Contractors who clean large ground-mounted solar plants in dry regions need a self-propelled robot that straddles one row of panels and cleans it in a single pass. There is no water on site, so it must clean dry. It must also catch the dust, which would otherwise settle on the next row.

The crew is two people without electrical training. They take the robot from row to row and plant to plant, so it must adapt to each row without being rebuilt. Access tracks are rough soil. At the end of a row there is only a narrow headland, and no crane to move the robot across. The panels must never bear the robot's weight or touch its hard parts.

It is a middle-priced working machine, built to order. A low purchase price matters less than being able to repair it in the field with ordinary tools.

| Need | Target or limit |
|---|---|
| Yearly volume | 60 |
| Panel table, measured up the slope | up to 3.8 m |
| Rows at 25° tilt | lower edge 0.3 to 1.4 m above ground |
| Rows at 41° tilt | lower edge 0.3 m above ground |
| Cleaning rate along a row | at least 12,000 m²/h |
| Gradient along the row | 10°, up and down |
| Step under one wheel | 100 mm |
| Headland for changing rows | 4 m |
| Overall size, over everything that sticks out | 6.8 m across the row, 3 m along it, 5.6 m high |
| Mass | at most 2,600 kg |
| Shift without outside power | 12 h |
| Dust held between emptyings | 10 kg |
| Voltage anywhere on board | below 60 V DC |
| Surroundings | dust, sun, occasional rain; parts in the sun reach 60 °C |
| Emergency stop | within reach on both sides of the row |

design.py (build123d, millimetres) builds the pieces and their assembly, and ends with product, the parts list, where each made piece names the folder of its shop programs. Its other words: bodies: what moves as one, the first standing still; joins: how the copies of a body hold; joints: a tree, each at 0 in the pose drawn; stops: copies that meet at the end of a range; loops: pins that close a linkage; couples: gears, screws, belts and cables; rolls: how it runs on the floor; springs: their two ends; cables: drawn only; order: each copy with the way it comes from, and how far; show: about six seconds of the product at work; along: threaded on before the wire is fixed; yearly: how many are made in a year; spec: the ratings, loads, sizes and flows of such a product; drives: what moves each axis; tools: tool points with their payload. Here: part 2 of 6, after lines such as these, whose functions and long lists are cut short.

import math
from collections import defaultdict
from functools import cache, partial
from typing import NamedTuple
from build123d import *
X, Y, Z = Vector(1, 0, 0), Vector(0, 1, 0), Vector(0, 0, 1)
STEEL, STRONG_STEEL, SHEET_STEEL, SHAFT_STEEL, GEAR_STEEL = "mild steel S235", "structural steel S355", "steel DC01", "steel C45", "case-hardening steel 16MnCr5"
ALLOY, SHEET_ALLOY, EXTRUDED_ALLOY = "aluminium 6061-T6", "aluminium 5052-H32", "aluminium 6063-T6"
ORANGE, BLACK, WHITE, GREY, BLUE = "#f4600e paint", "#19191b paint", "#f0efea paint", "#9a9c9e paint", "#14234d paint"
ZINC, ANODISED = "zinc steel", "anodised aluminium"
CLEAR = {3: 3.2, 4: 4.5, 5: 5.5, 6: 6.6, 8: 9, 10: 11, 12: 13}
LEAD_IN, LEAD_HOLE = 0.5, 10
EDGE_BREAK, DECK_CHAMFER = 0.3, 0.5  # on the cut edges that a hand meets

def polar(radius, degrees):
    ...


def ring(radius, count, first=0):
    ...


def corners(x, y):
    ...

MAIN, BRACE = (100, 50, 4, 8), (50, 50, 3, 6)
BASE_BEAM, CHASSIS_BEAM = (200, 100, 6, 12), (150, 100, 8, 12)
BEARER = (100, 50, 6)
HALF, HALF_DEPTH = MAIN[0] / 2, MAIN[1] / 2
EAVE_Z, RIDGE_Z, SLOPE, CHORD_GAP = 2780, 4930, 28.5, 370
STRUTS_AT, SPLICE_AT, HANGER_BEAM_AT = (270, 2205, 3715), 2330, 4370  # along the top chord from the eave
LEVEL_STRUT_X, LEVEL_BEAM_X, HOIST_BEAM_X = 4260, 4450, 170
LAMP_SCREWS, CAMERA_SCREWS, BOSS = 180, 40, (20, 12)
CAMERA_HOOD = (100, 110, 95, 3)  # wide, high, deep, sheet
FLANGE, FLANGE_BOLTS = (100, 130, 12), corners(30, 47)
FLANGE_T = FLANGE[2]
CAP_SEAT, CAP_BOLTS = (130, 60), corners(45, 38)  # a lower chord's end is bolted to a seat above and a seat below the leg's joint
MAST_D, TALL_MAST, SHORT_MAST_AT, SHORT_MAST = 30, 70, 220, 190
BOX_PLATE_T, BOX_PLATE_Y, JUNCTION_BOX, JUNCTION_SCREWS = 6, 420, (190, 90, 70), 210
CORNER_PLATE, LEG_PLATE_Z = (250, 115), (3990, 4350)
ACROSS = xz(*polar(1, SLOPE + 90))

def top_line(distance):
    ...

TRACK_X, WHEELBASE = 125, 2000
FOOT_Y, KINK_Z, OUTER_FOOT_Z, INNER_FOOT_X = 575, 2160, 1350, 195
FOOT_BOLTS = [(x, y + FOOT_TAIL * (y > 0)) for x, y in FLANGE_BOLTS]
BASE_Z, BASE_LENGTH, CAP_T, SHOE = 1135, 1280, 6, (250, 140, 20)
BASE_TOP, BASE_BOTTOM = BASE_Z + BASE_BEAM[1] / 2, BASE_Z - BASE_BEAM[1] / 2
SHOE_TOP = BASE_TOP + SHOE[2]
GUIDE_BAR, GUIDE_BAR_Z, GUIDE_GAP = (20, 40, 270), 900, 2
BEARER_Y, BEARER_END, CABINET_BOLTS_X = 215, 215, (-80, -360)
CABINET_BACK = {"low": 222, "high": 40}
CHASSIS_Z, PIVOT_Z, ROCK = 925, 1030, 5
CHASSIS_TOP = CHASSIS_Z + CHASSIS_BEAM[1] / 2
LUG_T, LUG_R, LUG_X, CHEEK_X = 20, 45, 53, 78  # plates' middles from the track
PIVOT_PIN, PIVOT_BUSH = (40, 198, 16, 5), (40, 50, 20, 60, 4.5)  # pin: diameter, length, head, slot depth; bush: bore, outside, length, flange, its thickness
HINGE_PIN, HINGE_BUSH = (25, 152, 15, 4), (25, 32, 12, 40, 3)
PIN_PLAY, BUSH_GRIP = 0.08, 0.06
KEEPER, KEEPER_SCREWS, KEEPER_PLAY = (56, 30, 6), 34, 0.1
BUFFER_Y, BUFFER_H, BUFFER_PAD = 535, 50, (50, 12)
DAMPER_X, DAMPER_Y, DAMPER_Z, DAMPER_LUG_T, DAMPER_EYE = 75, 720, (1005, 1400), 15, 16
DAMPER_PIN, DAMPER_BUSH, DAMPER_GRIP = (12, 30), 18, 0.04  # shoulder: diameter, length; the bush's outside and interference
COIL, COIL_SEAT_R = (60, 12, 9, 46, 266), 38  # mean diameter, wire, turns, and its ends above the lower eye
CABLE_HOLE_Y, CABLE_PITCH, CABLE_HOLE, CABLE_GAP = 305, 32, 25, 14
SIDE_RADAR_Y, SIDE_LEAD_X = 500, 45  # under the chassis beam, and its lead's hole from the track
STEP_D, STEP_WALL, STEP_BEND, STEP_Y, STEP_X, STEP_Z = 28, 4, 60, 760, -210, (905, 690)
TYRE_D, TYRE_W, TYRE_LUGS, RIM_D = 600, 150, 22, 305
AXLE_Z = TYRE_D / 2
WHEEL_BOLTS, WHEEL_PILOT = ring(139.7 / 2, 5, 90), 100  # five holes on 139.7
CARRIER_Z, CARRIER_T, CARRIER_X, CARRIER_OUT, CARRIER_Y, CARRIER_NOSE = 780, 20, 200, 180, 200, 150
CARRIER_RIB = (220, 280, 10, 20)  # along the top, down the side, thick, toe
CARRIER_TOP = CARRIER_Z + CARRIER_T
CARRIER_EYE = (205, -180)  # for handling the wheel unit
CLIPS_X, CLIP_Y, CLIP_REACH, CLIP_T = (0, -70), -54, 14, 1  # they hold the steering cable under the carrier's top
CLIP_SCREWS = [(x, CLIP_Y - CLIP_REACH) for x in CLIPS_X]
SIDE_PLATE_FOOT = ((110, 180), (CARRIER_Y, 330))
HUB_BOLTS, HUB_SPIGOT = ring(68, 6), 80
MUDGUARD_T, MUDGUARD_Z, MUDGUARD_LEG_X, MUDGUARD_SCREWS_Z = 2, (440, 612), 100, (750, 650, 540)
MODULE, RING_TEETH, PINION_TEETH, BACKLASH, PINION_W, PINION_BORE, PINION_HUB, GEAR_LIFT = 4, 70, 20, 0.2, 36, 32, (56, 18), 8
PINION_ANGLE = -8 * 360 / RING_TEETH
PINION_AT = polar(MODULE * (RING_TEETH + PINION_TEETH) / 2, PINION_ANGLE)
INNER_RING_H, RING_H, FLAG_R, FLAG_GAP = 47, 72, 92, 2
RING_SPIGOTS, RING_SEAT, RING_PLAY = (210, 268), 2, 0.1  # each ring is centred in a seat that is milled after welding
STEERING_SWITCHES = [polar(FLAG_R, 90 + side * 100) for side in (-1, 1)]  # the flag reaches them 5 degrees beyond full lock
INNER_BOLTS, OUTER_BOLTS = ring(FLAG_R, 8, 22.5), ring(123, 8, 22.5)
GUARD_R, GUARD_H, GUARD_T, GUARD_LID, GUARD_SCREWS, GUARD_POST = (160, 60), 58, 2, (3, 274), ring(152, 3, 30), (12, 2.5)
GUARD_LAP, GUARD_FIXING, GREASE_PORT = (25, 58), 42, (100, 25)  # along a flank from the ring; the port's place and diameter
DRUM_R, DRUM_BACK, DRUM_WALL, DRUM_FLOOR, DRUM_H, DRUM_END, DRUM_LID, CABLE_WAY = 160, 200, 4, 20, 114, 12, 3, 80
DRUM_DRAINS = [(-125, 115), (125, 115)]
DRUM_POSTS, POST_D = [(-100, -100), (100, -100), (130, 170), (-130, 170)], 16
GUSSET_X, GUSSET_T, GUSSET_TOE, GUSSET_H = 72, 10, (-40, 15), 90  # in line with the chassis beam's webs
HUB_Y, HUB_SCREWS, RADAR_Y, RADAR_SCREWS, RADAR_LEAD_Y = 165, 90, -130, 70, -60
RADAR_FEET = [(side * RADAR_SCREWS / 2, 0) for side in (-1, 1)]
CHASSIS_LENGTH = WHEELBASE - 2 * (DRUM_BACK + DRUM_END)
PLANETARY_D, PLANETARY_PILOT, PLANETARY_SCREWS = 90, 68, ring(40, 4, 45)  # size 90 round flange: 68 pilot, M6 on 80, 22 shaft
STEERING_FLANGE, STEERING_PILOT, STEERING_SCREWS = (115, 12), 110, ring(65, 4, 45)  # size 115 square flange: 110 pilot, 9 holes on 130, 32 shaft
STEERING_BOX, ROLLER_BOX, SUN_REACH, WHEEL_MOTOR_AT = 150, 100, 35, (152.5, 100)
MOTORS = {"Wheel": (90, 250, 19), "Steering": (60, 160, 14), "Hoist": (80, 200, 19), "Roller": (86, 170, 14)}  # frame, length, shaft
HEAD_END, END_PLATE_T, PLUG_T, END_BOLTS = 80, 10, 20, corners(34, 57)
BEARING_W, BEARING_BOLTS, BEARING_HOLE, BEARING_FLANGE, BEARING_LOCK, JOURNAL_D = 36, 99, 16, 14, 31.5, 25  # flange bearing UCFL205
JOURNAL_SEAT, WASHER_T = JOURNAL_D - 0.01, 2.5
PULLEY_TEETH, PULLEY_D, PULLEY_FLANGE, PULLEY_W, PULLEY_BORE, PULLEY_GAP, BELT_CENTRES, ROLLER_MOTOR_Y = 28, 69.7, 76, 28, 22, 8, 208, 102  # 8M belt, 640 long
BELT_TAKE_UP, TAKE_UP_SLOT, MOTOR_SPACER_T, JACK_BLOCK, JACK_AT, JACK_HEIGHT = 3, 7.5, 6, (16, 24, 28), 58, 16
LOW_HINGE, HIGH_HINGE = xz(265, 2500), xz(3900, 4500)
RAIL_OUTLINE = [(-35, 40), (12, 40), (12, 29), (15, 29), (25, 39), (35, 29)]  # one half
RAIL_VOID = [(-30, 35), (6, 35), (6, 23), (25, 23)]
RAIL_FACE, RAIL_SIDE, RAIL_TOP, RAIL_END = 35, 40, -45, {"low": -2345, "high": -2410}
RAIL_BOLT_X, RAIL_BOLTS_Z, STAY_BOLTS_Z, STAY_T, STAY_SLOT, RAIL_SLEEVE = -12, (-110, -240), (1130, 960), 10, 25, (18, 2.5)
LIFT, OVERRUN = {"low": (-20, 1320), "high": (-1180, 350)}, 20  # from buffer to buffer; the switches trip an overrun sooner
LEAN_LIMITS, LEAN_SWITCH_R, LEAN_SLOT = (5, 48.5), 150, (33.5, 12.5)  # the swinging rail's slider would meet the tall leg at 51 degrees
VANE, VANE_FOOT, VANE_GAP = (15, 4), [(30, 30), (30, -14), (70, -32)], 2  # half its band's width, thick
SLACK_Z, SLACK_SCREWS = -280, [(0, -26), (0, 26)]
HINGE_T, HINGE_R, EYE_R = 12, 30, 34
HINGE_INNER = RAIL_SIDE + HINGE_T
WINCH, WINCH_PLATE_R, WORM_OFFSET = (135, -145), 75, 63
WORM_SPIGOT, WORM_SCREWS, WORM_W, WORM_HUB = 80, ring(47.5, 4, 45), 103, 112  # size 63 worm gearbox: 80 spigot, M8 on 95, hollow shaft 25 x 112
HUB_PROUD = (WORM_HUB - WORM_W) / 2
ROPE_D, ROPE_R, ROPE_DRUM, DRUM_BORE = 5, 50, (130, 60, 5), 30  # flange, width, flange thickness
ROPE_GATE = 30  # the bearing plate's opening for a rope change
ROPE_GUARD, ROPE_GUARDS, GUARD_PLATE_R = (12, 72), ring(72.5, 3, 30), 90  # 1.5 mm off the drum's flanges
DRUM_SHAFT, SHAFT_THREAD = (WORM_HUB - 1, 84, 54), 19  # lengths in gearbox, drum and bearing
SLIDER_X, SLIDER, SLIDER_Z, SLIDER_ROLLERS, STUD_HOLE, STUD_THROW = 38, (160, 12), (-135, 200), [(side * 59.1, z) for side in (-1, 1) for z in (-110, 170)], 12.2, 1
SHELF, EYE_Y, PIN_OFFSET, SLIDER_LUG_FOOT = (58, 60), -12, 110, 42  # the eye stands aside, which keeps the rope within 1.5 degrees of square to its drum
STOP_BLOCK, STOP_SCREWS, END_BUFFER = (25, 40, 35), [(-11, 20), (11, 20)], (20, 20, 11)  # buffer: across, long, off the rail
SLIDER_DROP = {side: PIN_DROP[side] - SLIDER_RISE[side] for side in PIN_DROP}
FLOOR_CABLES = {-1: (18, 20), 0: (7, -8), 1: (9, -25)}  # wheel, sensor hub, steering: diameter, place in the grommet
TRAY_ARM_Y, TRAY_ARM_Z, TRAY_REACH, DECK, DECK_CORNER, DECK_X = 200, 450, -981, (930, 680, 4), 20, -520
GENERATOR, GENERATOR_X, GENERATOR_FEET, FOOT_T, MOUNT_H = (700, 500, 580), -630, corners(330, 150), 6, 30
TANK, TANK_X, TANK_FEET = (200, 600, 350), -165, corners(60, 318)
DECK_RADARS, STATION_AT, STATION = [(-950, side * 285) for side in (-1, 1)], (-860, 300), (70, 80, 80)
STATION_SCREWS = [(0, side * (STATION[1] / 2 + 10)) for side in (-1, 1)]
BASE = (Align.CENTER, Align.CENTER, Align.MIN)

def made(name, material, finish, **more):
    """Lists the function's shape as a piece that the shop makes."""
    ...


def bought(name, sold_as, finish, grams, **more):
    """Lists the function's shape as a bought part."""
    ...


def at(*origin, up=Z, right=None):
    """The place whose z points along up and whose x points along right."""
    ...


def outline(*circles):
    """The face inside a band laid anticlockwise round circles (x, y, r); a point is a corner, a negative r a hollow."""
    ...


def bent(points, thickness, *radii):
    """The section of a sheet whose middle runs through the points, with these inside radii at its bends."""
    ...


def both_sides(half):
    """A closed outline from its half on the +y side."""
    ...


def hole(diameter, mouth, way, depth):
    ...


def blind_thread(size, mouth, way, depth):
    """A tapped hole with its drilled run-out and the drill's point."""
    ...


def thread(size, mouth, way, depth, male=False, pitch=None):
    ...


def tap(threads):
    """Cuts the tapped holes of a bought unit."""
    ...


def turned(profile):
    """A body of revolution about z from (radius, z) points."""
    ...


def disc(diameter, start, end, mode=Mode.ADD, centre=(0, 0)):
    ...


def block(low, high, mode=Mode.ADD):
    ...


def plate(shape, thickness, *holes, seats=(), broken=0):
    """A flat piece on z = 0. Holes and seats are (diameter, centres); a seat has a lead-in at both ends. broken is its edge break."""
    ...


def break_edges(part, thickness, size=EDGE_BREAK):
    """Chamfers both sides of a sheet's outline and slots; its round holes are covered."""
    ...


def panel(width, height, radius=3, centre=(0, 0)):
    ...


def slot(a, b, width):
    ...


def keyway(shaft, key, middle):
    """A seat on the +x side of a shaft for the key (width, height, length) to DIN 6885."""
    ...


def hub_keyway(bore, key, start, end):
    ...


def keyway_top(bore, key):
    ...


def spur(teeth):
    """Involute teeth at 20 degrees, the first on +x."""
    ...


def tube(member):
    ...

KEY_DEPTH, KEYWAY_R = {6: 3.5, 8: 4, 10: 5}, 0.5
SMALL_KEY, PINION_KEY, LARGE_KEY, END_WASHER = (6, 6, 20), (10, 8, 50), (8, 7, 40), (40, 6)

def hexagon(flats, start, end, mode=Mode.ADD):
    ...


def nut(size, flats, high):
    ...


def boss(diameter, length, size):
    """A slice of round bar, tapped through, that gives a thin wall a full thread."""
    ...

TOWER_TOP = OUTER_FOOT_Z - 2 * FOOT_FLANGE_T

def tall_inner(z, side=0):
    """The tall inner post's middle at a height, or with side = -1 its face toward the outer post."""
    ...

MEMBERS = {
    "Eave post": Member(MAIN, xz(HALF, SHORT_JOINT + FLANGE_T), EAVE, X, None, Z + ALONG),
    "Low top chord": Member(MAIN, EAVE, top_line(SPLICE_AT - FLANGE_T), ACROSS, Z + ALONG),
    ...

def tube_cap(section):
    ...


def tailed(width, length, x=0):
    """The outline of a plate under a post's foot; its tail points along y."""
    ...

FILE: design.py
@made("Corner plate", STEEL, ORANGE)
def make_corner_plate():
    """Its notch passes the chord's cap."""
    notch = panel(2 * (2 * FLANGE_T + 6), 2 * (CAP_SEAT[1] - HALF + 6), centre=[-size / 2 for size in CORNER_PLATE])
    return plate(panel(*CORNER_PLATE) - notch, BOX_PLATE_T, (6, [(side * JUNCTION_SCREWS / 2, 0) for side in (-1, 1)]))


LEG_BOX_AT = (MAIN[0] + 120, sum(LEG_PLATE_Z) / 2)


@made("Leg plate", STEEL, ORANGE)
def make_leg_plate():
    (low, high), (x, z) = LEG_PLATE_Z, LEG_BOX_AT
    shape = outline((MAIN[0] - x, low - z), (tall_inner(low, -1).X - x, low - z), (tall_inner(high, -1).X - x, high - z), (MAIN[0] - x, high - z))
    return plate(shape, BOX_PLATE_T, (6, [(0, side * JUNCTION_SCREWS / 2) for side in (-1, 1)]), broken=EDGE_BREAK)


def mast(length, mitre):
    with BuildPart() as part:
        disc(MAST_D, -MAST_D, length)
        split(bisect_by=Plane((0, 0, 0), z_dir=(-math.tan(math.radians(mitre)), 0, 1)))
        blind_thread(16, (0, 0, length), -Z, 24)
    return part.part


@made("Ridge mast", STEEL, ORANGE)
def make_ridge_mast():
    return mast(TALL_MAST, 0)


@made("Eave mast", STEEL, ORANGE)
def make_eave_mast():
    return mast(SHORT_MAST, SLOPE)


@made("Camera hood", STEEL, ORANGE)
def make_camera_hood():
    wide, high, deep, t = CAMERA_HOOD
    with BuildPart() as part:
        side, top = (wide - t) / 2, high - t / 2
        extrude(bent([(side, 0), (side, top), (-side, top), (-side, 0)], t, t), amount=deep)
        for x in (-CAMERA_SCREWS / 2, CAMERA_SCREWS / 2):
            hole(CLEAR[5], (x, high, deep / 2), -Y, t)
        break_edges(part, t)
    return part.part


def keeper_screws(pin, angle):
    """Where a keeper plate's screws stand, seen from the pin's middle."""
    out = Vector(*polar(1, angle))
    return [tuple(out * (pin[0] / 2 - pin[3] + KEEPER[1] / 2) + Z.cross(out) * side * KEEPER_SCREWS / 2)[:2] for side in (-1, 1)]


def hinge_lug(foot, angle, opening=None):
    """An outer lug of a 25 mm hinge: its foot's corners, and the way to its keeper plate."""
    shape = outline((0, 0, HINGE_R), *foot)
    return plate(shape - opening if opening else shape, HINGE_T, (8, keeper_screws(HINGE_PIN, angle)), seats=[(HINGE_PIN[0], [(0, 0)])])


@made("Rail lug", STEEL, ORANGE)
def make_rail_lug():
    foot = HOIST_BEAM_X + HALF_DEPTH - LOW_HINGE.X
    return hinge_lug([(foot, SLIDER_LUG_FOOT), (foot, -SLIDER_LUG_FOOT)], 180)


@made("Rail hanger", STEEL, ORANGE)
def make_rail_hanger():
    """The lean switch is set along its slot, by 4 degrees either way."""
    reach = (LEAN_SLOT[0] - LEAN_SLOT[1]) / 2
    foot = [top_line(HANGER_BEAM_AT + side * SLIDER_LUG_FOOT) - ACROSS * HALF_DEPTH - HIGH_HINGE for side in (1, -1)]
    return hinge_lug([(p.X, p.Z) for p in foot], 90, slot((-reach, LEAN_SWITCH_R), (reach, LEAN_SWITCH_R), LEAN_SLOT[1]))


@made("Keeper", STEEL, ZINC)
def make_keeper():
    return plate(panel(*KEEPER[1::-1]), KEEPER[2], (CLEAR[8], [(0, side * KEEPER_SCREWS / 2) for side in (-1, 1)]))


def pin_profile(diameter, length, head, slot):
    r = (diameter - PIN_PLAY) / 2
    return [(0, head - length), (r - 1.5, head - length), (r, head - length + 1.5), (r, head - 1), (r - 1, head), (0, head)]


def pin(diameter, length, head, slot):
    """z = 0 is the lug's outer face, where the keeper plate lies in its slot."""
    with BuildPart() as part:
        add(turned(pin_profile(diameter, length, head, slot)))
        block((diameter / 2 - slot, -diameter, -KEEPER_PLAY), (diameter, diameter, KEEPER[2] + KEEPER_PLAY), Mode.SUBTRACT)
    return part.part


@made("Pivot pin", SHAFT_STEEL, ZINC)
def make_pivot_pin():
    return pin(*PIVOT_PIN)


@made("Hinge pin", SHAFT_STEEL, ZINC)
def make_hinge_pin():
    return pin(*HINGE_PIN)


# ---------------------------------------------------------------- bases and chassis


@made("Base beam", STEEL, ORANGE)
def make_base_beam():
    return tube(MEMBERS["Base beam"])


@made("Buffer pad", STEEL, ORANGE)
def make_buffer_pad():
    return boss(*BUFFER_PAD, 10)


@made("Base cap", STEEL, ORANGE)
def make_base_cap():
    return plate(panel(*BASE_BEAM[:2], BASE_BEAM[3]), CAP_T)


@made("Shoe", STEEL, ORANGE)
def make_shoe():
    return plate(tailed(*SHOE[:2], SHOE[0] / 2), SHOE[2], (12, [(INNER_FOOT_X + x, y) for x, y in FOOT_BOLTS]))


@made("Cheek", STEEL, ORANGE)
def make_cheek():
    top = BASE_BOTTOM - PIVOT_Z
    return plate(outline((0, 0, LUG_R), (150, top - 15), (150, top), (-150, top), (-150, top - 15)), LUG_T, (8, keeper_screws(PIVOT_PIN, 90)), seats=[(PIVOT_PIN[0], [(0, 0)])])


@made("Damper bracket", STEEL, ORANGE)
def make_damper_bracket():
    """It stands on the shoe against the tower's face, passes the flange and reaches over the coil."""
    face, flange, foot, shoulder = DAMPER_Y - FOOT_Y - HALF_DEPTH, DAMPER_Y - FOOT_Y - FLANGE[1] / 2 - 5, SHOE_TOP - DAMPER_Z[1], TOWER_TOP - 8 - DAMPER_Z[1]
    neck, coil = 26, COIL_SEAT_R + 6
    shape = outline((0, 0, DAMPER_EYE), (neck, -26), (neck, -92), (coil, -115), (coil, foot + 40), (flange, foot), (face, foot), (face, shoulder), (flange, shoulder), (flange - DAMPER_EYE, 0, DAMPER_EYE))
    return plate(shape, DAMPER_LUG_T, seats=[(DAMPER_BUSH, [(0, 0)])])


@made("Guide bar", STEEL, ORANGE)
def make_guide_bar():
    with BuildPart() as part:
        Box(*GUIDE_BAR, align=BASE)
    return part.part


@made("Rail stay", STEEL, ORANGE)
def make_rail_stay():
    """Its slots take up the height tolerance of base, leg and truss."""
    back, front = TRACK_X + BASE_BEAM[0] / 2, LOW_HINGE.X + 10
    with BuildPart() as part:
        with BuildSketch():
            add(outline((back, BASE_TOP - 12), (back, BASE_BOTTOM), (back + 12, STAY_BOLTS_Z[1] - 40), (front, STAY_BOLTS_Z[1] - 40), (front, BASE_TOP - 12)).moved(Pos(-back, -BASE_Z)))
            with Locations(*[(LOW_HINGE.X + RAIL_BOLT_X - back, z - BASE_Z) for z in STAY_BOLTS_Z]):
                SlotOverall(STAY_SLOT, CLEAR[12], rotation=90, mode=Mode.SUBTRACT)
        extrude(amount=STAY_T)
    return part.part


def bearer_length(side):
    return BEARER_END - CABINET_BACK[side] - CABINET_BOLTS_X[1] + 50


def bearer(side):
    """A channel on edge; x runs outward from its inner end."""
    high, wide, wall = BEARER
    with BuildPart() as part:
        block((0, -high / 2, 0), (bearer_length(side), high / 2, wide))
        block((0, wall - high / 2, wall), (bearer_length(side), high / 2 - wall, wide), Mode.SUBTRACT)
        for x in CABINET_BOLTS_X:
            hole(CLEAR[8], (BEARER_END - CABINET_BACK[side] - x, high / 2, wide / 2), -Y, wall)
    return part.part


@made("Short bearer", STEEL, ORANGE)
def make_short_bearer():
    return bearer("low")


@made("Long bearer", STEEL, ORANGE)
def make_long_bearer():
    return bearer("high")


@bought("Bump stop", "conical rubber buffer 50 x 50, stud M10", "black rubber", 115, material="rubber", threads=[thread(10, (0, 0, 0), -Z, 10, True)])
def make_bump_stop():
    return turned([(0, -10), (5, -10), (5, 0), (25, 0), (25, 6), (15, BUFFER_H), (0, BUFFER_H)])


@made("Chassis beam", STRONG_STEEL, BLACK)
def make_chassis_beam():
    with BuildPart() as part:
        add(tube(MEMBERS["Chassis beam"]))
        for side in (-1, 1):
            for k in (-1, 0, 1):
                hole(CABLE_HOLE, (CHASSIS_LENGTH / 2 + side * CABLE_HOLE_Y + k * CABLE_PITCH, CHASSIS_BEAM[0] / 2, 0), -Y, CHASSIS_BEAM[2])
            middle = CHASSIS_LENGTH / 2 + side * SIDE_RADAR_Y
            for diameter, x, y in ((LEAD_HOLE, 0, -SIDE_LEAD_X), *((5, x, y) for x, y in RADAR_FEET)):
                hole(diameter, (middle + x, y, -CHASSIS_BEAM[1] / 2), Z, CHASSIS_BEAM[2])
    return part.part


@made("Pivot lug", STEEL, BLACK)
def make_pivot_lug():
    foot = CHASSIS_TOP - PIVOT_Z
    return plate(outline((0, 0, LUG_R), (-90, foot), (90, foot)), LUG_T, seats=[(PIVOT_BUSH[1], [(0, 0)])])


@made("Damper lug", STEEL, BLACK)
def make_damper_lug():
    foot = CHASSIS_TOP - DAMPER_Z[0]
    return plate(outline((0, 0, DAMPER_EYE), (-30, foot), (30, foot)), DAMPER_LUG_T, seats=[(DAMPER_BUSH, [(0, 0)])])


def drum_outline(radius, back):
    with BuildSketch() as shape:
        Circle(radius)
        Rectangle(2 * radius, back, align=(Align.CENTER, Align.MIN))
    return shape.sketch


@made("Drum floor", STEEL, BLACK)
def make_drum_floor():
    with BuildPart() as part:
        add(plate(drum_outline(DRUM_R, DRUM_BACK), DRUM_FLOOR, (CABLE_WAY, [(0, 0)]), (CLEAR[10], OUTER_BOLTS), (CLEAR[6], DRUM_DRAINS), (12, STEERING_SWITCHES), (4, [(side * HUB_SCREWS / 2, HUB_Y) for side in (-1, 1)])))
        disc(RING_SPIGOTS[1] + RING_PLAY, 0, RING_SEAT, Mode.SUBTRACT)
    return part.part


@made("Drum wall", STEEL, BLACK)
def make_drum_wall():
    with BuildPart() as part:
        with BuildSketch():
            add(drum_outline(DRUM_R + DRUM_WALL, DRUM_BACK + DRUM_END))
            add(drum_outline(DRUM_R, DRUM_BACK + DRUM_END), mode=Mode.SUBTRACT)
        extrude(amount=DRUM_H)
    return part.part


@made("Drum back", STEEL, BLACK)
def make_drum_back():
    return plate(outline(*corners(DRUM_R, DRUM_H / 2)), DRUM_END, (CABLE_WAY - 10, [(0, 0)]))


@made("Drum gusset", STEEL, BLACK)
def make_drum_gusset():
    return plate(outline((GUSSET_TOE[0], 0), (DRUM_BACK, 0), (DRUM_BACK, GUSSET_H), (DRUM_BACK - 30, GUSSET_H), GUSSET_TOE), GUSSET_T)


@made("Drum post", STEEL, BLACK)
def make_drum_post():
    with BuildPart() as part:
        disc(POST_D, 0, DRUM_H - DRUM_FLOOR)
        blind_thread(6, (0, 0, DRUM_H - DRUM_FLOOR), -Z, 14)
    return part.part


@made("Drum lid", STEEL, BLACK)
def make_drum_lid():
    return plate(drum_outline(DRUM_R + DRUM_WALL, DRUM_BACK + DRUM_END), DRUM_LID, (CLEAR[6], DRUM_POSTS), (LEAD_HOLE, [(0, RADAR_LEAD_Y)]), (CLEAR[5], [(side * RADAR_SCREWS / 2, RADAR_Y) for side in (-1, 1)]), broken=EDGE_BREAK)


STEP_PATH = [Vector(x, side * STEP_Y, z) for side in (-1, 1) for x, z in ((TRACK_X - CHASSIS_BEAM[0] / 2, STEP_Z[0]), (STEP_X, STEP_Z[0]), (STEP_X, STEP_Z[1]))[::-side]]


@made("Step rail", STRONG_STEEL, BLACK)
def make_step_rail():
    with BuildPart() as part:
        with BuildLine():
            FilletPolyline(*STEP_PATH, radius=STEP_BEND)
        with BuildSketch(Plane(STEP_PATH[0], z_dir=-X)):
            Circle(STEP_D / 2)
            Circle(STEP_D / 2 - STEP_WALL, mode=Mode.SUBTRACT)
        sweep()
    return part.part


# The four springs hold the gantry upright on its two pivots with 220 kN m a radian: it leans 0.8 degrees on a 10 degree climb, and a stop
# from full speed stays off the buffers. On the buffers the wire has 720 MPa; the helper spring keeps the other side's coil seated.
DAMPER = "coil-over damper, 395 between eyes, 160 stroke, preset SiCr spring 105 N/mm and 235 free, with helper spring"
DAMPER_LENGTH = DAMPER_Z[1] - DAMPER_Z[0]


def clevis(z, way):
    """A fork about x at height z, whose root lies toward way."""
    with BuildSketch(Plane.YZ) as shape:
        with Locations((0, z)):
            Circle(DAMPER_EYE - 2)
            Rectangle(2 * DAMPER_EYE - 4, 32, align=(Align.CENTER, Align.MIN if way > 0 else Align.MAX))
            Circle(DAMPER_PIN[0] / 2, mode=Mode.SUBTRACT)
    extrude(shape.sketch, amount=DAMPER_PIN[1] / 2, both=True)
    block((-8, -20, z - 24), (8, 20, z + 24), Mode.SUBTRACT)


@bought("Damper body", DAMPER, "#d8390f paint", 1400, material="steel")
def make_damper_body():
    top = DAMPER_LENGTH - 32
    with BuildPart() as part:
        add(turned([(7.05, 118), (19, 118), (19, COIL[4]), (COIL_SEAT_R, COIL[4]), (COIL_SEAT_R, COIL[4] + 8), (24, COIL[4] + 8), (24, COIL[4] + 22), (19, COIL[4] + 22), (19, top), (0, top), (0, top - 10), (15, top - 10), (15, 135), (7.05, 135)]))
        clevis(DAMPER_LENGTH, -1)
    return part.part


@bought("Damper rod", DAMPER, "#d8390f paint", 800, material="steel")
def make_damper_rod():
    with BuildPart() as part:
        add(turned([(0, 32), (COIL_SEAT_R, 32), (COIL_SEAT_R, COIL[3]), (7, COIL[3]), (7, 230), (14.95, 230), (14.95, 250), (0, 250)]))
        clevis(0, 1)
    return part.part


@bought("Damper spring", DAMPER, WHITE, 1700, material="spring steel")
def make_damper_spring():
    mean, wire, turns, low, high = COIL
    with BuildPart() as part:
        with BuildLine():
            coil = Helix((high - low - wire) / turns, high - low - wire, mean / 2, center=(0, 0, low + wire / 2))
        with BuildSketch(Plane(coil @ 0, z_dir=coil % 0)):
            Circle(wire / 2)
        sweep(is_frenet=True)
    return part.part


@bought("Damper bush", "plain graphite bronze bush 12 x 18 x 15", "bronze", 17, material="phosphor bronze")
def make_damper_bush():
    """It bears 9 MPa at rest and 45 on the buffer, and is pressed out when worn."""
    bore, r = DAMPER_PIN[0] / 2, (DAMPER_BUSH + DAMPER_GRIP) / 2
    return turned(both_sides([(bore, DAMPER_LUG_T / 2 - LEAD_IN), (bore + LEAD_IN, DAMPER_LUG_T / 2), (r - LEAD_IN, DAMPER_LUG_T / 2), (r, DAMPER_LUG_T / 2 - LEAD_IN)]))


@bought("Damper pin", "shoulder screw ISO 7379, 12 x 30, M10", ZINC, 50, material="steel", threads=[thread(10, (0, 0, -DAMPER_PIN[1]), -Z, 16, True)])
def make_damper_pin():
    r, shoulder = DAMPER_PIN[0] / 2 - 0.02, DAMPER_PIN[1]
    with BuildPart() as part:
        add(turned([(0, -shoulder - 16), (5, -shoulder - 16), (5, -shoulder), (r, -shoulder), (r, 0), (9, 0), (9, 9), (0, 9)]))
        hexagon(6, 4, 9, Mode.SUBTRACT)
    return part.part


@made("Tray hanger", STEEL, BLACK)
def make_tray_hanger():
    return tube(MEMBERS["Tray hanger"])


@made("Tray arm", STEEL, BLACK)
def make_tray_arm():
    return tube(MEMBERS["Tray arm"])


@made("Tube cap", STEEL, BLACK)
def make_tube_cap():
    return tube_cap(MAIN)


DECK_TANK_HOLES = [(TANK_X - DECK_X + x, y) for x, y in TANK_FEET]
DECK_SMALL_HOLES = [(x - DECK_X, y + dy) for x, y in DECK_RADARS for dy, _ in RADAR_FEET] + [(STATION_AT[0] - DECK_X + dx, STATION_AT[1]) for _, dx in STATION_SCREWS]


@made("Deck", STEEL, BLACK)
def make_deck():
    return plate(panel(*DECK[:2], DECK_CORNER), DECK[2], (CLEAR[10], [(GENERATOR_X - DECK_X + x, y) for x, y in GENERATOR_FEET]), (CLEAR[8], DECK_TANK_HOLES), (CLEAR[5], DECK_SMALL_HOLES), broken=DECK_CHAMFER)


@bought("Generator mount", "anti-vibration mount 50 x 30, M10 stud and socket", "black rubber", 140, material="rubber", threads=[thread(10, (0, 0, 0), -Z, 18, True), thread(10, (0, 0, MOUNT_H), -Z, 12)])
def make_generator_mount():
    return turned([(0, -18), (5, -18), (5, 0), (25, 0), (25, MOUNT_H), (5, MOUNT_H), (5, MOUNT_H - 12), (0, MOUNT_H - 12)])


@bought("Generator", "air-cooled diesel generator 48 V DC 5.5 kW, regulated to charge at 56.8 V, with wired start and stop and terminals for a stop station", "#c9ccce paint", 100000, material="steel")
def make_generator():
    long, wide, high = GENERATOR
    with BuildPart() as part:
        with Locations((0, 0, 30)):
            Box(long - 80, wide, high - 30, align=BASE)
        fillet(part.edges().filter_by(Axis.X), 25)
        for y in {y for x, y in GENERATOR_FEET}:
            block((-long / 2, y - 30, 0), (long / 2, y + 30, FOOT_T))
            block((40 - long / 2, y - 30, FOOT_T), (long / 2 - 40, y + 30, 30))
        for side in (-1, 1):
            with Locations((-120, side * wide / 2, 260)), Locations(*[(0, 0, 32 * k) for k in range(-4, 5)]):
                Box(280, 12, 14, mode=Mode.SUBTRACT)
        block((90, wide / 2 - 12, 330), (270, wide / 2, 510), Mode.SUBTRACT)
        hole(40, (40 - long / 2, 150, 480), X, 60)
        for x, y in GENERATOR_FEET:
            hole(CLEAR[10], (x, y, 0), Z, FOOT_T)
    return part.part


@bought("Fuel tank", "diesel tank 40 l with filler cap and feet", "#b01c18 paint", 9000, material="steel")
def make_fuel_tank():
    with BuildPart() as part:
        Box(*TANK, align=BASE)
        fillet(part.edges().filter_by(Axis.Y), 20)
        add(plate(panel(TANK[0] - 40, TANK[1] + 64), 4, (CLEAR[8], TANK_FEET)))
        disc(70, TANK[2], TANK[2] + 30, centre=(0, -100))
    return part.part


# ---------------------------------------------------------------- gearmotors, with their insides

WHEEL_GEARMOTOR = "servo motor 48 V 1.5 kW 4.77 Nm with 10 Nm brake, hand release and encoder on a right-angle planetary wheel gearbox 100:1"
STEERING_GEARMOTOR = "servo motor 48 V 400 W 1.27 Nm with brake and absolute encoder on a size 115 planetary gearbox 160:1 for 6.7 kN radial load"
HOIST_GEARMOTOR = "servo motor 48 V 750 W 2.39 Nm with 3 Nm brake, hand release, square for a crank and absolute encoder on a size 63 worm gearbox 100:1"
ROLLER_GEARMOTOR = "brushless motor 48 V 750 W 2.39 Nm with Hall sensors on a planetary gearbox 10:1, long shaft"


def motor(frame, length, shaft):
    """Flange, ribbed stator, brake, encoder cap and plug, along z from the flange's face."""
    stator, brake = 0.6 * length, 0.85 * length
    with BuildPart() as part:
        add(plate(panel(frame, frame, 5), 12))
        with BuildSketch():
            Rectangle(frame - 2, frame - 2)
            chamfer(vertices(), frame / 6)
        extrude(amount=brake)
        with Locations((0, 0, 16)), PolarLocations(frame / 2, 4), GridLocations(1, frame / 6, 1, 3):
            Box(6, frame / 14, stator - 20, align=BASE, mode=Mode.SUBTRACT)
        disc(frame - 8, brake, length)
        block((frame / 2 - 12, -11, length - 50), (frame / 2 + 34, 11, length - 20))
        disc(0.55 * frame + 0.8, 14, stator, Mode.SUBTRACT)
        disc(0.7 * frame + 0.8, stator + 12, stator + 18, Mode.SUBTRACT)
        disc(shaft + 0.06, 0, length - 12, Mode.SUBTRACT)
    return part.part


def rotor(frame, length, shaft, reach):
    """Shaft, magnets and brake disc."""
    stator = 0.6 * length
    with BuildPart() as part:
        disc(shaft, -reach, length - 13)
        disc(0.55 * frame, 14.1, stator - 0.1)
        disc(0.7 * frame, stator + 12.3, stator + 17.7)
    return part.part


def plug(kind, way):
    """Where a motor's cable leaves its plug: backward (1) or toward the flange (-1)."""
    frame, length, shaft = MOTORS[kind]
    return at(frame / 2 + 24, 0, length - 35 + 15 * way, up=Z * way)


PLANETARY_THREADS = [thread(6, (x, y, 0), -Z, 14) for x, y in PLANETARY_SCREWS]


def planetary(length, diameter, pilot, shaft):
    """A round housing that hangs from z = 0, with its pilot above."""
    r, journal = diameter / 2, shaft / 2 + 4.03
    return turned([(7.03, -length), (r - 2, -length), (r, 2 - length), (r, -1), (r - 1, 0), (pilot / 2 - 0.02, 0), (pilot / 2 - 0.02, 4.5), (pilot / 2 - 0.5, 5),
                   (journal, 5), (journal, -20), (32.1, -20), (32.1, 15 - length), (7.03, 15 - length)])

def planet_carrier(length, shoulder, diameter, seat, key, threads=()):
    with BuildPart() as part:
        add(turned([(0, SUN_REACH + 0.5 - length), (7.1, SUN_REACH + 0.5 - length), (7.1, 15.1 - length), (32, 15.1 - length), (32, -20.1), (diameter / 2 + 4, -20.1), (diameter / 2 + 4, shoulder), (diameter / 2, shoulder), (diameter / 2, shoulder + seat - 0.8), (diameter / 2 - 0.8, shoulder + seat), (0, shoulder + seat)]))
        keyway(diameter, key, shoulder + seat / 2)
        tap(threads)
    return part.part


PINION_L = PINION_W + PINION_HUB[1]
PINION_SEAT, PULLEY_SEAT = CARRIER_T - RING_SEAT + GEAR_LIFT - PINION_HUB[1], END_PLATE_T + PULLEY_GAP
PINION_THREAD = [thread(8, (0, 0, PINION_SEAT + PINION_L - 1), -Z, SHAFT_THREAD)]
HUB_THREADS = [thread(12, (CARRIER_X, y, z), -X, 26) for y, z in HUB_BOLTS]
WHEEL_THREADS = [thread(12, (x, y, 0), Z, 22) for x, y in WHEEL_BOLTS]
WORM_THREADS = [thread(8, (x, y, 0), Z, 16) for x, y in WORM_SCREWS]
WORM_FLANGE = 100
HUB_CORE = [(45, 22), (45, 35), (75, 35), (75, 75), (45, 75), (45, 160)]


@bought("Wheel motor", WHEEL_GEARMOTOR, BLACK, 5200, material="aluminium")
def make_wheel_motor():
    return motor(*MOTORS["Wheel"])


@bought("Wheel rotor", WHEEL_GEARMOTOR, "steel", 2300, material="steel")
def make_wheel_rotor():
    return rotor(*MOTORS["Wheel"], WHEEL_MOTOR_AT[1] - 46)


@bought("Wheel gearbox", WHEEL_GEARMOTOR, "#26282b paint", 21000, material="cast iron", threads=HUB_THREADS)
def make_wheel_gearbox():
    with BuildPart() as part:
        with BuildSketch(Plane.YZ.offset(85)):
            RectangleRounded(170, 2 * WHEEL_MOTOR_AT[1], 25)
        extrude(amount=CARRIER_X - 85)
        with Locations(at(up=X)):
            add(turned([(0, 25), (88, 25), (95, 32), (95, 85), (0, 85)]))
            add(turned([(0, CARRIER_X), (HUB_SPIGOT / 2 - 0.03, CARRIER_X), (HUB_SPIGOT / 2 - 0.03, CARRIER_X + 5), (HUB_SPIGOT / 2 - 1, CARRIER_X + 6), (0, CARRIER_X + 6)]))
            add(turned([(0, 22), *[(r + 0.05, x + (0.1 if x > 50 else -0.1)) for r, x in HUB_CORE], (0, 160.1)]), mode=Mode.SUBTRACT)
        hole(MOTORS["Wheel"][2] + 0.06, (WHEEL_MOTOR_AT[0], 0, 0), Z, WHEEL_MOTOR_AT[1])
        tap(HUB_THREADS)
    return part.part


@bought("Wheel hub", WHEEL_GEARMOTOR, "blackened steel", 13000, material="steel", threads=WHEEL_THREADS)
def make_wheel_hub():
    pilot = WHEEL_PILOT / 2 - 0.1
    with BuildPart() as part:
        add(turned([(0, -12), (pilot - 1, -12), (pilot, -11), (pilot, 0), (88, 0), (88, 22), *HUB_CORE, (0, 160)]))
        tap(WHEEL_THREADS)
    return part.part


@bought("Steering motor", STEERING_GEARMOTOR, BLACK, 1400, material="aluminium")
def make_steering_motor():
    return motor(*MOTORS["Steering"])


@bought("Steering rotor", STEERING_GEARMOTOR, "steel", 500, material="steel")
def make_steering_rotor():
    return rotor(*MOTORS["Steering"], SUN_REACH)


@bought("Steering gearbox", STEERING_GEARMOTOR, "steel", 6200, material="steel")
def make_steering_gearbox():
    side, thick = STEERING_FLANGE
    with BuildPart() as part:
        add(planetary(STEERING_BOX, side - 2, STEERING_PILOT, PINION_BORE))
        with Locations((0, 0, -thick)):
            add(plate(panel(side, side, 8), thick, (side - 10, [(0, 0)]), (CLEAR[8], STEERING_SCREWS)))
    return part.part


@bought("Steering output", STEERING_GEARMOTOR, "steel", 3300, material="steel", threads=PINION_THREAD)
def make_steering_output():
    return planet_carrier(STEERING_BOX, PINION_SEAT, PINION_BORE, PINION_L - 1, PINION_KEY, PINION_THREAD)


@bought("Roller motor", ROLLER_GEARMOTOR, BLACK, 2600, material="aluminium")
def make_roller_motor():
    return motor(*MOTORS["Roller"])


@bought("Roller rotor", ROLLER_GEARMOTOR, "steel", 1100, material="steel")
def make_roller_rotor():
    return rotor(*MOTORS["Roller"], SUN_REACH)


@bought("Roller gearbox", ROLLER_GEARMOTOR, "steel", 1900, material="steel", threads=PLANETARY_THREADS)
def make_roller_gearbox():
    with BuildPart() as part:
        add(planetary(ROLLER_BOX, PLANETARY_D, PLANETARY_PILOT, PULLEY_BORE))
        tap(PLANETARY_THREADS)
    return part.part


@bought("Roller output", ROLLER_GEARMOTOR, "steel", 1400, material="steel")
def make_roller_output():
    return planet_carrier(ROLLER_BOX, MOTOR_SPACER_T + PULLEY_SEAT, PULLEY_BORE, PULLEY_W, SMALL_KEY)


@bought("Hoist motor", HOIST_GEARMOTOR, "#2a2c30 paint", 2700, material="aluminium")
def make_hoist_motor():
    return motor(*MOTORS["Hoist"])


@bought("Hoist rotor", HOIST_GEARMOTOR, "steel", 1400, material="steel")
def make_hoist_rotor():
    return rotor(*MOTORS["Hoist"], WORM_FLANGE + 55)


@bought("Hoist gearbox", HOIST_GEARMOTOR, BLUE, 4200, material="aluminium", threads=WORM_THREADS)
def make_hoist_gearbox():
    with BuildPart() as part:
        with BuildSketch(Plane.XY.offset(5)):
            add(panel(174, 144, 8, (-15, 0)))
        extrude(amount=WORM_W - 10)
        disc(116, 0, WORM_W)
        disc(WORM_SPIGOT - 0.04, -3, 0)
        block((-WORM_OFFSET - 40, 72, WORM_W / 2 - 40), (-WORM_OFFSET + 40, WORM_FLANGE, WORM_W / 2 + 40))
        with Locations((0, 0, WORM_W - 5)), PolarLocations(46, 12):
            Box(14, 14, 5, align=BASE, mode=Mode.SUBTRACT)
        disc(40.06, -3, WORM_W, Mode.SUBTRACT)
        disc(106, 35, WORM_W - 35, Mode.SUBTRACT)
        hole(MOTORS["Hoist"][2] + 0.06, (-WORM_OFFSET, WORM_FLANGE, WORM_W / 2), -Y, WORM_FLANGE + 56)
        tap(WORM_THREADS)
    return part.part


@bought("Worm wheel", HOIST_GEARMOTOR, "steel", 2000, material="steel")
def make_worm_wheel():
    with BuildPart() as part:
        disc(40, -HUB_PROUD, WORM_W + HUB_PROUD)
        disc(105, 35.1, WORM_W - 35.1)
        disc(JOURNAL_D, -HUB_PROUD, WORM_W + HUB_PROUD, Mode.SUBTRACT)
        hub_keyway(JOURNAL_D, LARGE_KEY, -HUB_PROUD, WORM_W + HUB_PROUD)
    return part.part


# ---------------------------------------------------------------- wheel unit

WHEEL = "wheel 6.00-12: lugged tyre on a steel rim, five holes on 139.7"
SLEWING_RING = "sealed four-point slewing ring 150 x 288 x 72 with centring spigots, outside teeth module 4 x 70"
INNER_THREADS = [thread(10, (x, y, 0), Z, 20) for x, y in INNER_BOLTS] + [thread(10, (0, FLAG_R, INNER_RING_H), -Z, 16)]
OUTER_THREADS = [thread(10, (x, y, RING_H), -Z, 20) for x, y in OUTER_BOLTS]
RACE = [(110, 4), (110, 19), (115, 24), (115, 28), (110, 33), (110, INNER_RING_H)]
RIM_W, DISC_T = 120, 6


@bought("Tyre", WHEEL, "#4a4238 rubber", 13000, material="rubber")
def make_tyre():
    seat, crown, side, bead = RIM_D / 2, TYRE_D / 2, TYRE_W / 2, RIM_W / 2
    lug = [(84, -22), (84, 26), (40, 28), (14, 48), (-10, 46), (-10, 20), (4, 18), (30, -12)]
    with BuildPart() as part:
        for hand in (1, -1):
            with BuildSketch(*[Plane(Rot(0, 0, (k + (hand < 0) / 2) * 360 / TYRE_LUGS) * Location(Plane.YZ.offset(crown - 45))) for k in range(TYRE_LUGS)]):
                Polygon(*[(v, hand * u) for u, v in lug[::-hand]], align=None)
            extrude(amount=50)
        add(turned(both_sides([(crown - 38, side - 2), (crown - 8, side - 4), (crown - 2, side - 30), (crown, 20)])), mode=Mode.INTERSECT)
        add(turned(both_sides([(seat, bead), (seat + 16, bead), (seat + 45, side - 3), (seat + 75, side), (crown - 40, side - 4), (crown - 23, side - 16), (crown - 17, 30)])))
        add(turned(both_sides([(seat, bead - 12), (seat + 45, side - 14), (crown - 48, side - 16), (crown - 32, 30)])), mode=Mode.SUBTRACT)
    return part.part


@bought("Rim", WHEEL, BLACK, 6500, material="steel")
def make_rim():
    seat, bead = RIM_D / 2, RIM_W / 2
    with BuildPart() as part:
        add(turned(both_sides([(seat - 4, bead + 4), (seat + 15, bead + 4), (seat + 15, bead), (seat, bead)])))
        add(turned([(WHEEL_PILOT / 2, -DISC_T), (95, -DISC_T), (125, -30), (seat - 3, -30), (seat - 3, DISC_T - 30), (127, DISC_T - 30), (97, 0), (WHEEL_PILOT / 2, 0)]))
        for x, y in WHEEL_BOLTS:
            hole(CLEAR[12], (x, y, 0), -Z, DISC_T)
    return part.part


@bought("Inner ring", SLEWING_RING, "steel", 7000, material="steel", threads=INNER_THREADS)
def make_inner_ring():
    with BuildPart() as part:
        spigot = RING_SPIGOTS[0] / 2
        add(turned([(75, 0), (spigot - LEAD_IN, 0), (spigot, LEAD_IN), (spigot, RACE[0][1]), *RACE, (75, INNER_RING_H)]))
        tap(INNER_THREADS)
    return part.part


@bought("Toothed ring", SLEWING_RING, "steel", 9000, material="steel", threads=OUTER_THREADS)
def make_toothed_ring():
    with BuildPart() as part:
        extrude(spur(RING_TEETH).moved(Pos(0, 0, GEAR_LIFT)), amount=PINION_W - 2, dir=Z)
        spigot = RING_SPIGOTS[1] / 2
        add(turned([(0, GEAR_LIFT), (spigot, GEAR_LIFT), (spigot, RING_H - LEAD_IN), (spigot - LEAD_IN, RING_H), (0, RING_H)]))
        add(turned([(0, RACE[0][1]), *[(r + 0.08, z) for r, z in RACE[:-1]], (110.08, RING_H), (0, RING_H)]), mode=Mode.SUBTRACT)
        tap(OUTER_THREADS)
    return part.part


PINION_TIP = MODULE * (PINION_TEETH + 2) / 2
PINION_HOLE = [(PINION_BORE / 2 + 0.8, 0), (PINION_BORE / 2, 0.8), (PINION_BORE / 2, PINION_L - 0.8), (PINION_BORE / 2 + 0.8, PINION_L)]


@made("Pinion", GEAR_STEEL, "blackened steel")
def make_pinion():
    """It passes through its gearbox's pilot bore, so both come out from below. Its key bears 85 MPa at rated torque."""
    with BuildPart() as part:
        extrude(spur(PINION_TEETH).moved(Pos(0, 0, PINION_HUB[1])), amount=PINION_W, dir=Z)
        disc(PINION_HUB[0], 0, PINION_HUB[1])
        add(turned([(0, 0), *PINION_HOLE, (0, PINION_L)]), mode=Mode.SUBTRACT)
        with BuildSketch():  # rounded corners keep the keyway from cracking in the quench
            RectangleRounded(keyway_top(PINION_BORE, PINION_KEY), PINION_KEY[0], KEYWAY_R, align=(Align.MIN, Align.CENTER))
        extrude(amount=PINION_L, mode=Mode.SUBTRACT)
    return part.part


@made("Carrier top", STRONG_STEEL, BLACK)
def make_carrier_top():
    inboard, nose = CARRIER_X + CARRIER_T, (CARRIER_NOSE - CARRIER_OUT, CARRIER_Y - CARRIER_NOSE)
    shape = outline((inboard, -CARRIER_Y), (inboard, CARRIER_Y), (nose[0], nose[1], CARRIER_NOSE), (nose[0], -nose[1], CARRIER_NOSE))
    with BuildPart() as part:
        add(plate(shape, CARRIER_T, (CABLE_WAY, [(0, 0)]), (CLEAR[10], INNER_BOLTS), (6, GUARD_SCREWS + CLIP_SCREWS), (10, [CARRIER_EYE]), (8, [(PINION_AT[0] + x, PINION_AT[1] + y) for x, y in STEERING_SCREWS]), seats=[(STEERING_PILOT, [PINION_AT])]))
        disc(RING_SPIGOTS[0] + RING_PLAY, CARRIER_T - RING_SEAT, CARRIER_T, Mode.SUBTRACT)
        blind_thread(6, (-CARRIER_OUT, 0, CARRIER_T / 2), X, 13)
    return part.part


@made("Carrier side", STRONG_STEEL, BLACK)
def make_carrier_side():
    half = [(y, z - AXLE_Z) for y, z in (*SIDE_PLATE_FOOT, (CARRIER_Y, CARRIER_Z))]
    with BuildPart() as part:
        add(plate(outline(*half, *[(-y, z) for y, z in half[::-1]]), CARRIER_T, (CLEAR[12], HUB_BOLTS), seats=[(HUB_SPIGOT, [(0, 0)])], broken=EDGE_BREAK))
        for side in (-1, 1):
            for z in MUDGUARD_SCREWS_Z:
                blind_thread(6, (side * CARRIER_Y, z - AXLE_Z, CARRIER_T / 2), X * -side, 13)
    return part.part


@made("Carrier rib", STRONG_STEEL, BLACK)
def make_carrier_rib():
    """Two of them, behind the mudguard, take the wheel's tilting moment round the carrier's corner."""
    long, high, thick, toe = CARRIER_RIB
    return plate(outline((0, -toe), (-toe, 0), (-long, 0), (-long, -toe), (-toe, -high), (0, -high)), thick)


MUDGUARD_SCREWS = [(Vector(CARRIER_X + CARRIER_T / 2, side * (CARRIER_Y + MUDGUARD_T), z), Y * side) for side in (-1, 1) for z in MUDGUARD_SCREWS_Z] + [(Vector(-CARRIER_OUT - MUDGUARD_T, 0, CARRIER_Z + CARRIER_T / 2), -X)]


@made("Mudguard", SHEET_STEEL, BLACK)
def make_mudguard():
    x, y, inboard = CARRIER_OUT + MUDGUARD_T / 2, CARRIER_Y + MUDGUARD_T / 2, CARRIER_X + CARRIER_T
    with BuildPart() as part:
        extrude(bent([(inboard, y), (-x, y), (-x, -y), (inboard, -y)], MUDGUARD_T, CARRIER_NOSE).moved(Pos(0, 0, MUDGUARD_Z[0])), amount=CARRIER_TOP - MUDGUARD_Z[0], dir=Z)
        block((-2 * x, -2 * y, 0), (MUDGUARD_LEG_X, 2 * y, MUDGUARD_Z[1]), Mode.SUBTRACT)
        for mouth, out in MUDGUARD_SCREWS:
            hole(CLEAR[6], mouth, -out, MUDGUARD_T)
        break_edges(part, MUDGUARD_T)
    return part.part


def guard_outline(more):
    return outline((0, 0, GUARD_R[0] + more), (*PINION_AT, GUARD_R[1] + more))


GUARD_FLARE = math.degrees(math.acos((GUARD_R[0] - GUARD_R[1]) / math.hypot(*PINION_AT)))


def guard_flank(side, along, out=0):
    """A place on the inside of a straight flank, so far along from the ring, with z pointing out and y up."""
    normal = Vector(*polar(1, PINION_ANGLE + side * GUARD_FLARE))
    return at(*normal * (GUARD_R[0] + out) - Z.cross(normal) * side * along + Z * GUARD_H / 2, up=normal, right=Z.cross(normal))


def guard_strip(layer, end, keep, high):
    """The part of a strip round ring and pinion that lies on one side of its ends on the flanks."""
    with BuildPart() as part:
        with BuildSketch():
            add(guard_outline((layer + 1) * GUARD_T))
            add(guard_outline(layer * GUARD_T), mode=Mode.SUBTRACT)
            front, rear = ([tuple(guard_flank(side, end, out).position)[:2] for out in (-1, 100)] for side in (-1, 1))
            add(outline(*front, polar(4 * GUARD_R[0], PINION_ANGLE), *rear[::-1]), mode=keep)
        extrude(amount=high)
        for side in (-1, 1):
            screw = guard_flank(side, GUARD_FIXING)
            hole(CLEAR[6], screw.position, Plane(screw).z_dir, 2 * GUARD_T)
    return part.part


@made("Guard band", SHEET_STEEL, BLACK)
def make_guard_band():
    return guard_strip(0, GUARD_LAP[1], Mode.SUBTRACT, GUARD_H)


@made("Pinion cover", SHEET_STEEL, BLACK)
def make_pinion_cover():
    """It comes off sideways with the wheel unit in place; between times the teeth are greased through its port."""
    port = guard_flank(-1, GREASE_PORT[0])
    with BuildPart() as part:
        add(guard_strip(1, GUARD_LAP[0], Mode.INTERSECT, GUARD_H + GUARD_LID[0]))
        hole(GREASE_PORT[1], port.position, Plane(port).z_dir, 2 * GUARD_T)
    return part.part


@made("Guard boss", STEEL, BLACK)
def make_guard_boss():
    return boss(*BOSS, 6)


@bought("Port plug", "blind grommet 25 for 2 mm sheet", "black rubber", 5, material="rubber")
def make_port_plug():
    r = GREASE_PORT[1] / 2
    return turned([(0, -3), (r + 1.5, -3), (r + 1.5, 0), (r, 0), (r, GUARD_T), (r + 3, GUARD_T), (r + 3, GUARD_T + 8), (r - 2, GUARD_T + 8), (r - 2, GUARD_T), (0, GUARD_T)])


@made("Guard lid", SHEET_STEEL, BLACK)
def make_guard_lid():
    return plate(guard_outline(GUARD_T), GUARD_LID[0], (GUARD_LID[1], [(0, 0)]), (CLEAR[6], GUARD_SCREWS))


@made("Guard post", STEEL, BLACK)
def make_guard_post():
    return plate(Face(Wire.make_circle(GUARD_POST[0] / 2)), GUARD_H, (GUARD_POST[0] - 2 * GUARD_POST[1], [(0, 0)]))


BARREL_SWITCH, BARREL_THREAD, BARREL_L = "inductive limit switch M12 x 45, range 4 mm, 24 V", [thread(12, (0, 0, 0), Z, 35, True, 1)], 45


def barrel_switch():
    with BuildPart() as part:
        disc(12, 0, 35)
        disc(9, 35, BARREL_L)
    return part.part


@bought("Steering switch", BARREL_SWITCH, "nickel", 25, material="brass", threads=BARREL_THREAD)
def make_steering_switch():
    return barrel_switch()


@bought("Angle switch", f"{BARREL_SWITCH}, with opening and closing outputs", "nickel", 25, material="brass", threads=BARREL_THREAD)
def make_angle_switch():
    """One for the head's tilt and one for the rail's lean. Each is set on the built machine, and then repeats within 0.2 degrees."""
    return barrel_switch()


@bought("Cable clip", "lined P-clip for 9 mm cable, 12 wide, screw M6", ZINC, 6, material="steel")
def make_cable_clip():
    r = FLOOR_CABLES[1][0] / 2
    with BuildPart() as part:
        block((-6, -7, 0), (6, CLIP_REACH, CLIP_T))
        block((-6, -7, CLIP_T), (6, CLIP_REACH - r, 2 * CLIP_T))
        with Locations(at(0, CLIP_REACH, r + CLIP_T, up=X)):
            Cylinder(r + CLIP_T - 0.1, 12)
            Cylinder(r, 12, mode=Mode.SUBTRACT)
        hole(CLEAR[6], (0, 0, 0), Z, 2 * CLIP_T)
    return part.part


@bought("Switch nut", "thin lock nut M12 x 1", "nickel", 4, material="brass", threads=[thread(12, (0, 0, 0), Z, 4, False, 1)])
def make_switch_nut():
    return nut(12, 17, 4)


@bought("Sensor hub", "four-port CAN sensor hub 24 V, IP67", "black plastic", 120, material="PA6")
def make_sensor_hub():
    return plate(panel(HUB_SCREWS + 14, 26, 5), 16, (CLEAR[4], [(side * HUB_SCREWS / 2, 0) for side in (-1, 1)]))


RADAR_Z = 65


@bought("Radar", "obstacle radar 24 V 3 W, 120 degrees wide, on its stand", "black plastic", 260, material="PA6")
def make_radar():
    with BuildPart() as part:
        add(plate(panel(RADAR_SCREWS + 16, 24, 5), 3, (CLEAR[5], RADAR_FEET)))
        for side in (-1, 1):
            block((side * 22 - 2, -10, 3), (side * 22 + 2, 10, RADAR_Z))
        block((-20, -14, RADAR_Z - 22), (20, 14, RADAR_Z + 22))
        block((-15, -14, RADAR_Z - 16), (15, -12, RADAR_Z + 16), Mode.SUBTRACT)
    return part.part


# ---------------------------------------------------------------- rails, sliders and hoists


def rail_ends(side, beyond):
    """Places on a rail's face so far beyond each end of its slider's travel, with z pointing away from the slider."""
    return [at(RAIL_FACE, 0, end + lift - SLIDER_DROP[side] + way * beyond, up=Z * way) for end, lift, way in zip(SLIDER_Z, LIFT[side], (-1, 1))]


def rail_switches(side):
    return [place.position.Z for place in rail_ends(side, -OVERRUN)]


RAIL_BOLTS = {"low": [*RAIL_BOLTS_Z, *(z - LOW_HINGE.Z for z in STAY_BOLTS_Z)], "high": RAIL_BOLTS_Z}
SLEEVE_HOLE = RAIL_SLEEVE[0] + 0.5


def rail(side):
    with BuildPart() as part:
        with BuildSketch(Plane.XY.offset(RAIL_END[side])):
            Polygon(*both_sides(RAIL_OUTLINE), align=None)
            Polygon(*both_sides(RAIL_VOID), align=None, mode=Mode.SUBTRACT)
        extrude(amount=RAIL_TOP - RAIL_END[side])
        for z in RAIL_BOLTS[side]:
            hole(SLEEVE_HOLE, (RAIL_BOLT_X, -RAIL_SIDE, z), Y, 2 * RAIL_SIDE)
        for z in rail_switches(side):
            hole(12, (RAIL_FACE, 0, z), -X, RAIL_FACE)
        for y, z in SLACK_SCREWS:
            hole(5, (RAIL_FACE, y, SLACK_Z + z), -X, RAIL_FACE)
        for stop in rail_ends(side, END_BUFFER[1]):
            for y, z in STOP_SCREWS:
                hole(8, (stop * Pos(0, y, z)).position, -X, RAIL_FACE)
    return part.part


@made("Fixed rail", EXTRUDED_ALLOY, ANODISED)
def make_fixed_rail():
    return rail("low")


@made("Swinging rail", EXTRUDED_ALLOY, ANODISED)
def make_swinging_rail():
    return rail("high")


@made("Rail sleeve", STEEL, ZINC)
def make_rail_sleeve():
    """It takes a bolt's pull across the hollow rail."""
    diameter, wall = RAIL_SLEEVE
    return plate(Face(Wire.make_circle(diameter / 2)), 2 * RAIL_SIDE, (diameter - 2 * wall, [(0, 0)]))


@made("Stop block", STEEL, ZINC)
def make_stop_block():
    thick, wide, long = STOP_BLOCK
    with BuildPart() as part:
        block((0, -wide / 2, 0), (thick, wide / 2, long))
        for y, z in STOP_SCREWS:
            hole(CLEAR[8], (0, y, z), X, thick)
        blind_thread(6, (END_BUFFER[2], 0, 0), Z, 12)
    return part.part


@bought("End buffer", "rubber buffer 20 x 20, stud M6", "black rubber", 14, material="rubber", threads=[thread(6, (0, 0, 0), -Z, 10, True)])
def make_end_buffer():
    return turned([(0, -10), (3, -10), (3, 0), (END_BUFFER[0] / 2, 0), (END_BUFFER[0] / 2, END_BUFFER[1]), (0, END_BUFFER[1])])


@bought("Rail switch", "flanged inductive limit switch M12 x 18, range 4 mm, 24 V", "nickel", 12, material="brass", threads=[thread(12, (0, 0, 0), -Z, 18, True, 1)])
def make_rail_switch():
    return turned([(0, -18), (6, -18), (6, 0), (8, 0), (8, 1.5), (0, 1.5)])


SLACK_BODY = (36, 38, 24)


@bought("Slack switch", "slack-rope safety switch 24 V with a sprung roller", "#e3c21b plastic", 160, material="PA6")
def make_slack_switch():
    """The taut rope holds its roller in; it stops the hoist before the turns on the drum come loose."""
    (wide, long, deep), roller = SLACK_BODY, 14
    axle = ROPE_X - ROPE_D / 2 - roller / 2 - RAIL_FACE
    with BuildPart() as part:
        add(plate(panel(16, 2 * SLACK_SCREWS[1][1] + 14), 4, (CLEAR[5], SLACK_SCREWS)))
        add(plate(panel(wide, long), deep))
        block((-28, -4, deep), (28, 4, deep + 4))
        for side in (-1, 1):
            block((side * 26.5 - 1.5, -4, deep), (side * 26.5 + 1.5, 4, axle + 4))
        with Locations(at(0, 0, axle, up=X)):
            Cylinder(roller / 2, 50)
    return part.part


def hoist_plate(radius, *holes, seats=(), opening=None):
    foot = RAIL_BOLTS_Z[1] - 10
    shape = outline((0, 0, EYE_R), (-24, foot, 10), (20, foot, 10), (*WINCH, radius))
    round_winch = [(d, [(WINCH[0] + x, WINCH[1] + z) for x, z in centres]) for d, centres in holes]
    return plate(shape - opening if opening else shape, HINGE_T, (CLEAR[12], [(RAIL_BOLT_X, z) for z in RAIL_BOLTS_Z]), *round_winch, seats=[(HINGE_BUSH[1], [(0, 0)]), *seats])


@made("Gearbox plate", STEEL, BLACK)
def make_gearbox_plate():
    return hoist_plate(WINCH_PLATE_R, (CLEAR[8], WORM_SCREWS), seats=[(WORM_SPIGOT, [WINCH])])


@made("Bearing plate", STEEL, BLACK)
def make_bearing_plate():
    """With the rope's end turned to the open gate, a key reaches the ball's screw, and ball and rope come out through the gate."""
    gate = panel(GUARD_PLATE_R + 10, ROPE_GATE, centre=(WINCH[0] + GUARD_PLATE_R / 2 + 5, WINCH[1]))
    return hoist_plate(GUARD_PLATE_R, (40, [(0, 0)]), (12, ring(BEARING_BOLTS / 2, 2, 90)), opening=gate)


@made("Lean vane", STEEL, BLACK)
def make_lean_vane():
    """It covers the lean switch for as long as the swinging rail is clear of the tall leg."""
    first, last = (90 - lean for lean in LEAN_LIMITS[::-1])
    inner, outer = (LEAN_SWITCH_R + side * VANE[0] for side in (-1, 1))
    with BuildPart() as part:
        with BuildSketch():
            with BuildLine():
                CenterArc((0, 0), outer, first, last - first)
                Polyline(polar(outer, last), polar(inner, last), *VANE_FOOT, polar(inner, first), polar(outer, first))
            make_face()
        extrude(amount=VANE[1], dir=Z)
    return part.part


@made("Rope guard", STEEL, BLACK)
def make_rope_guard():
    """Three of them keep a loose turn from crossing the drum's flanges."""
    with BuildPart() as part:
        disc(ROPE_GUARD[0], 0, ROPE_GUARD[1])
    return part.part


def stepped(*steps, chamfer=1):
    """The profile of a shaft from (diameter, start, end) steps, with both ends chamfered."""
    points = [(d / 2, z) for d, *ends in steps for z in ends]
    (r0, z0), (r1, z1) = points[0], points[-1]
    return [(0, z0), (r0 - chamfer, z0), (r0, z0 + chamfer), *points[1:-1], (r1, z1 - chamfer), (r1 - chamfer, z1), (0, z1)]


DRUM_SHAFT_PROFILE = stepped((JOURNAL_D - 0.02, -DRUM_SHAFT[0], 0), (DRUM_BORE - 0.02, 0, DRUM_SHAFT[1]), (JOURNAL_SEAT, DRUM_SHAFT[1], sum(DRUM_SHAFT[1:])))
DRUM_SHAFT_KEYS = [(JOURNAL_D, -WORM_HUB / 2), (DRUM_BORE, HINGE_INNER - HUB_PROUD)]
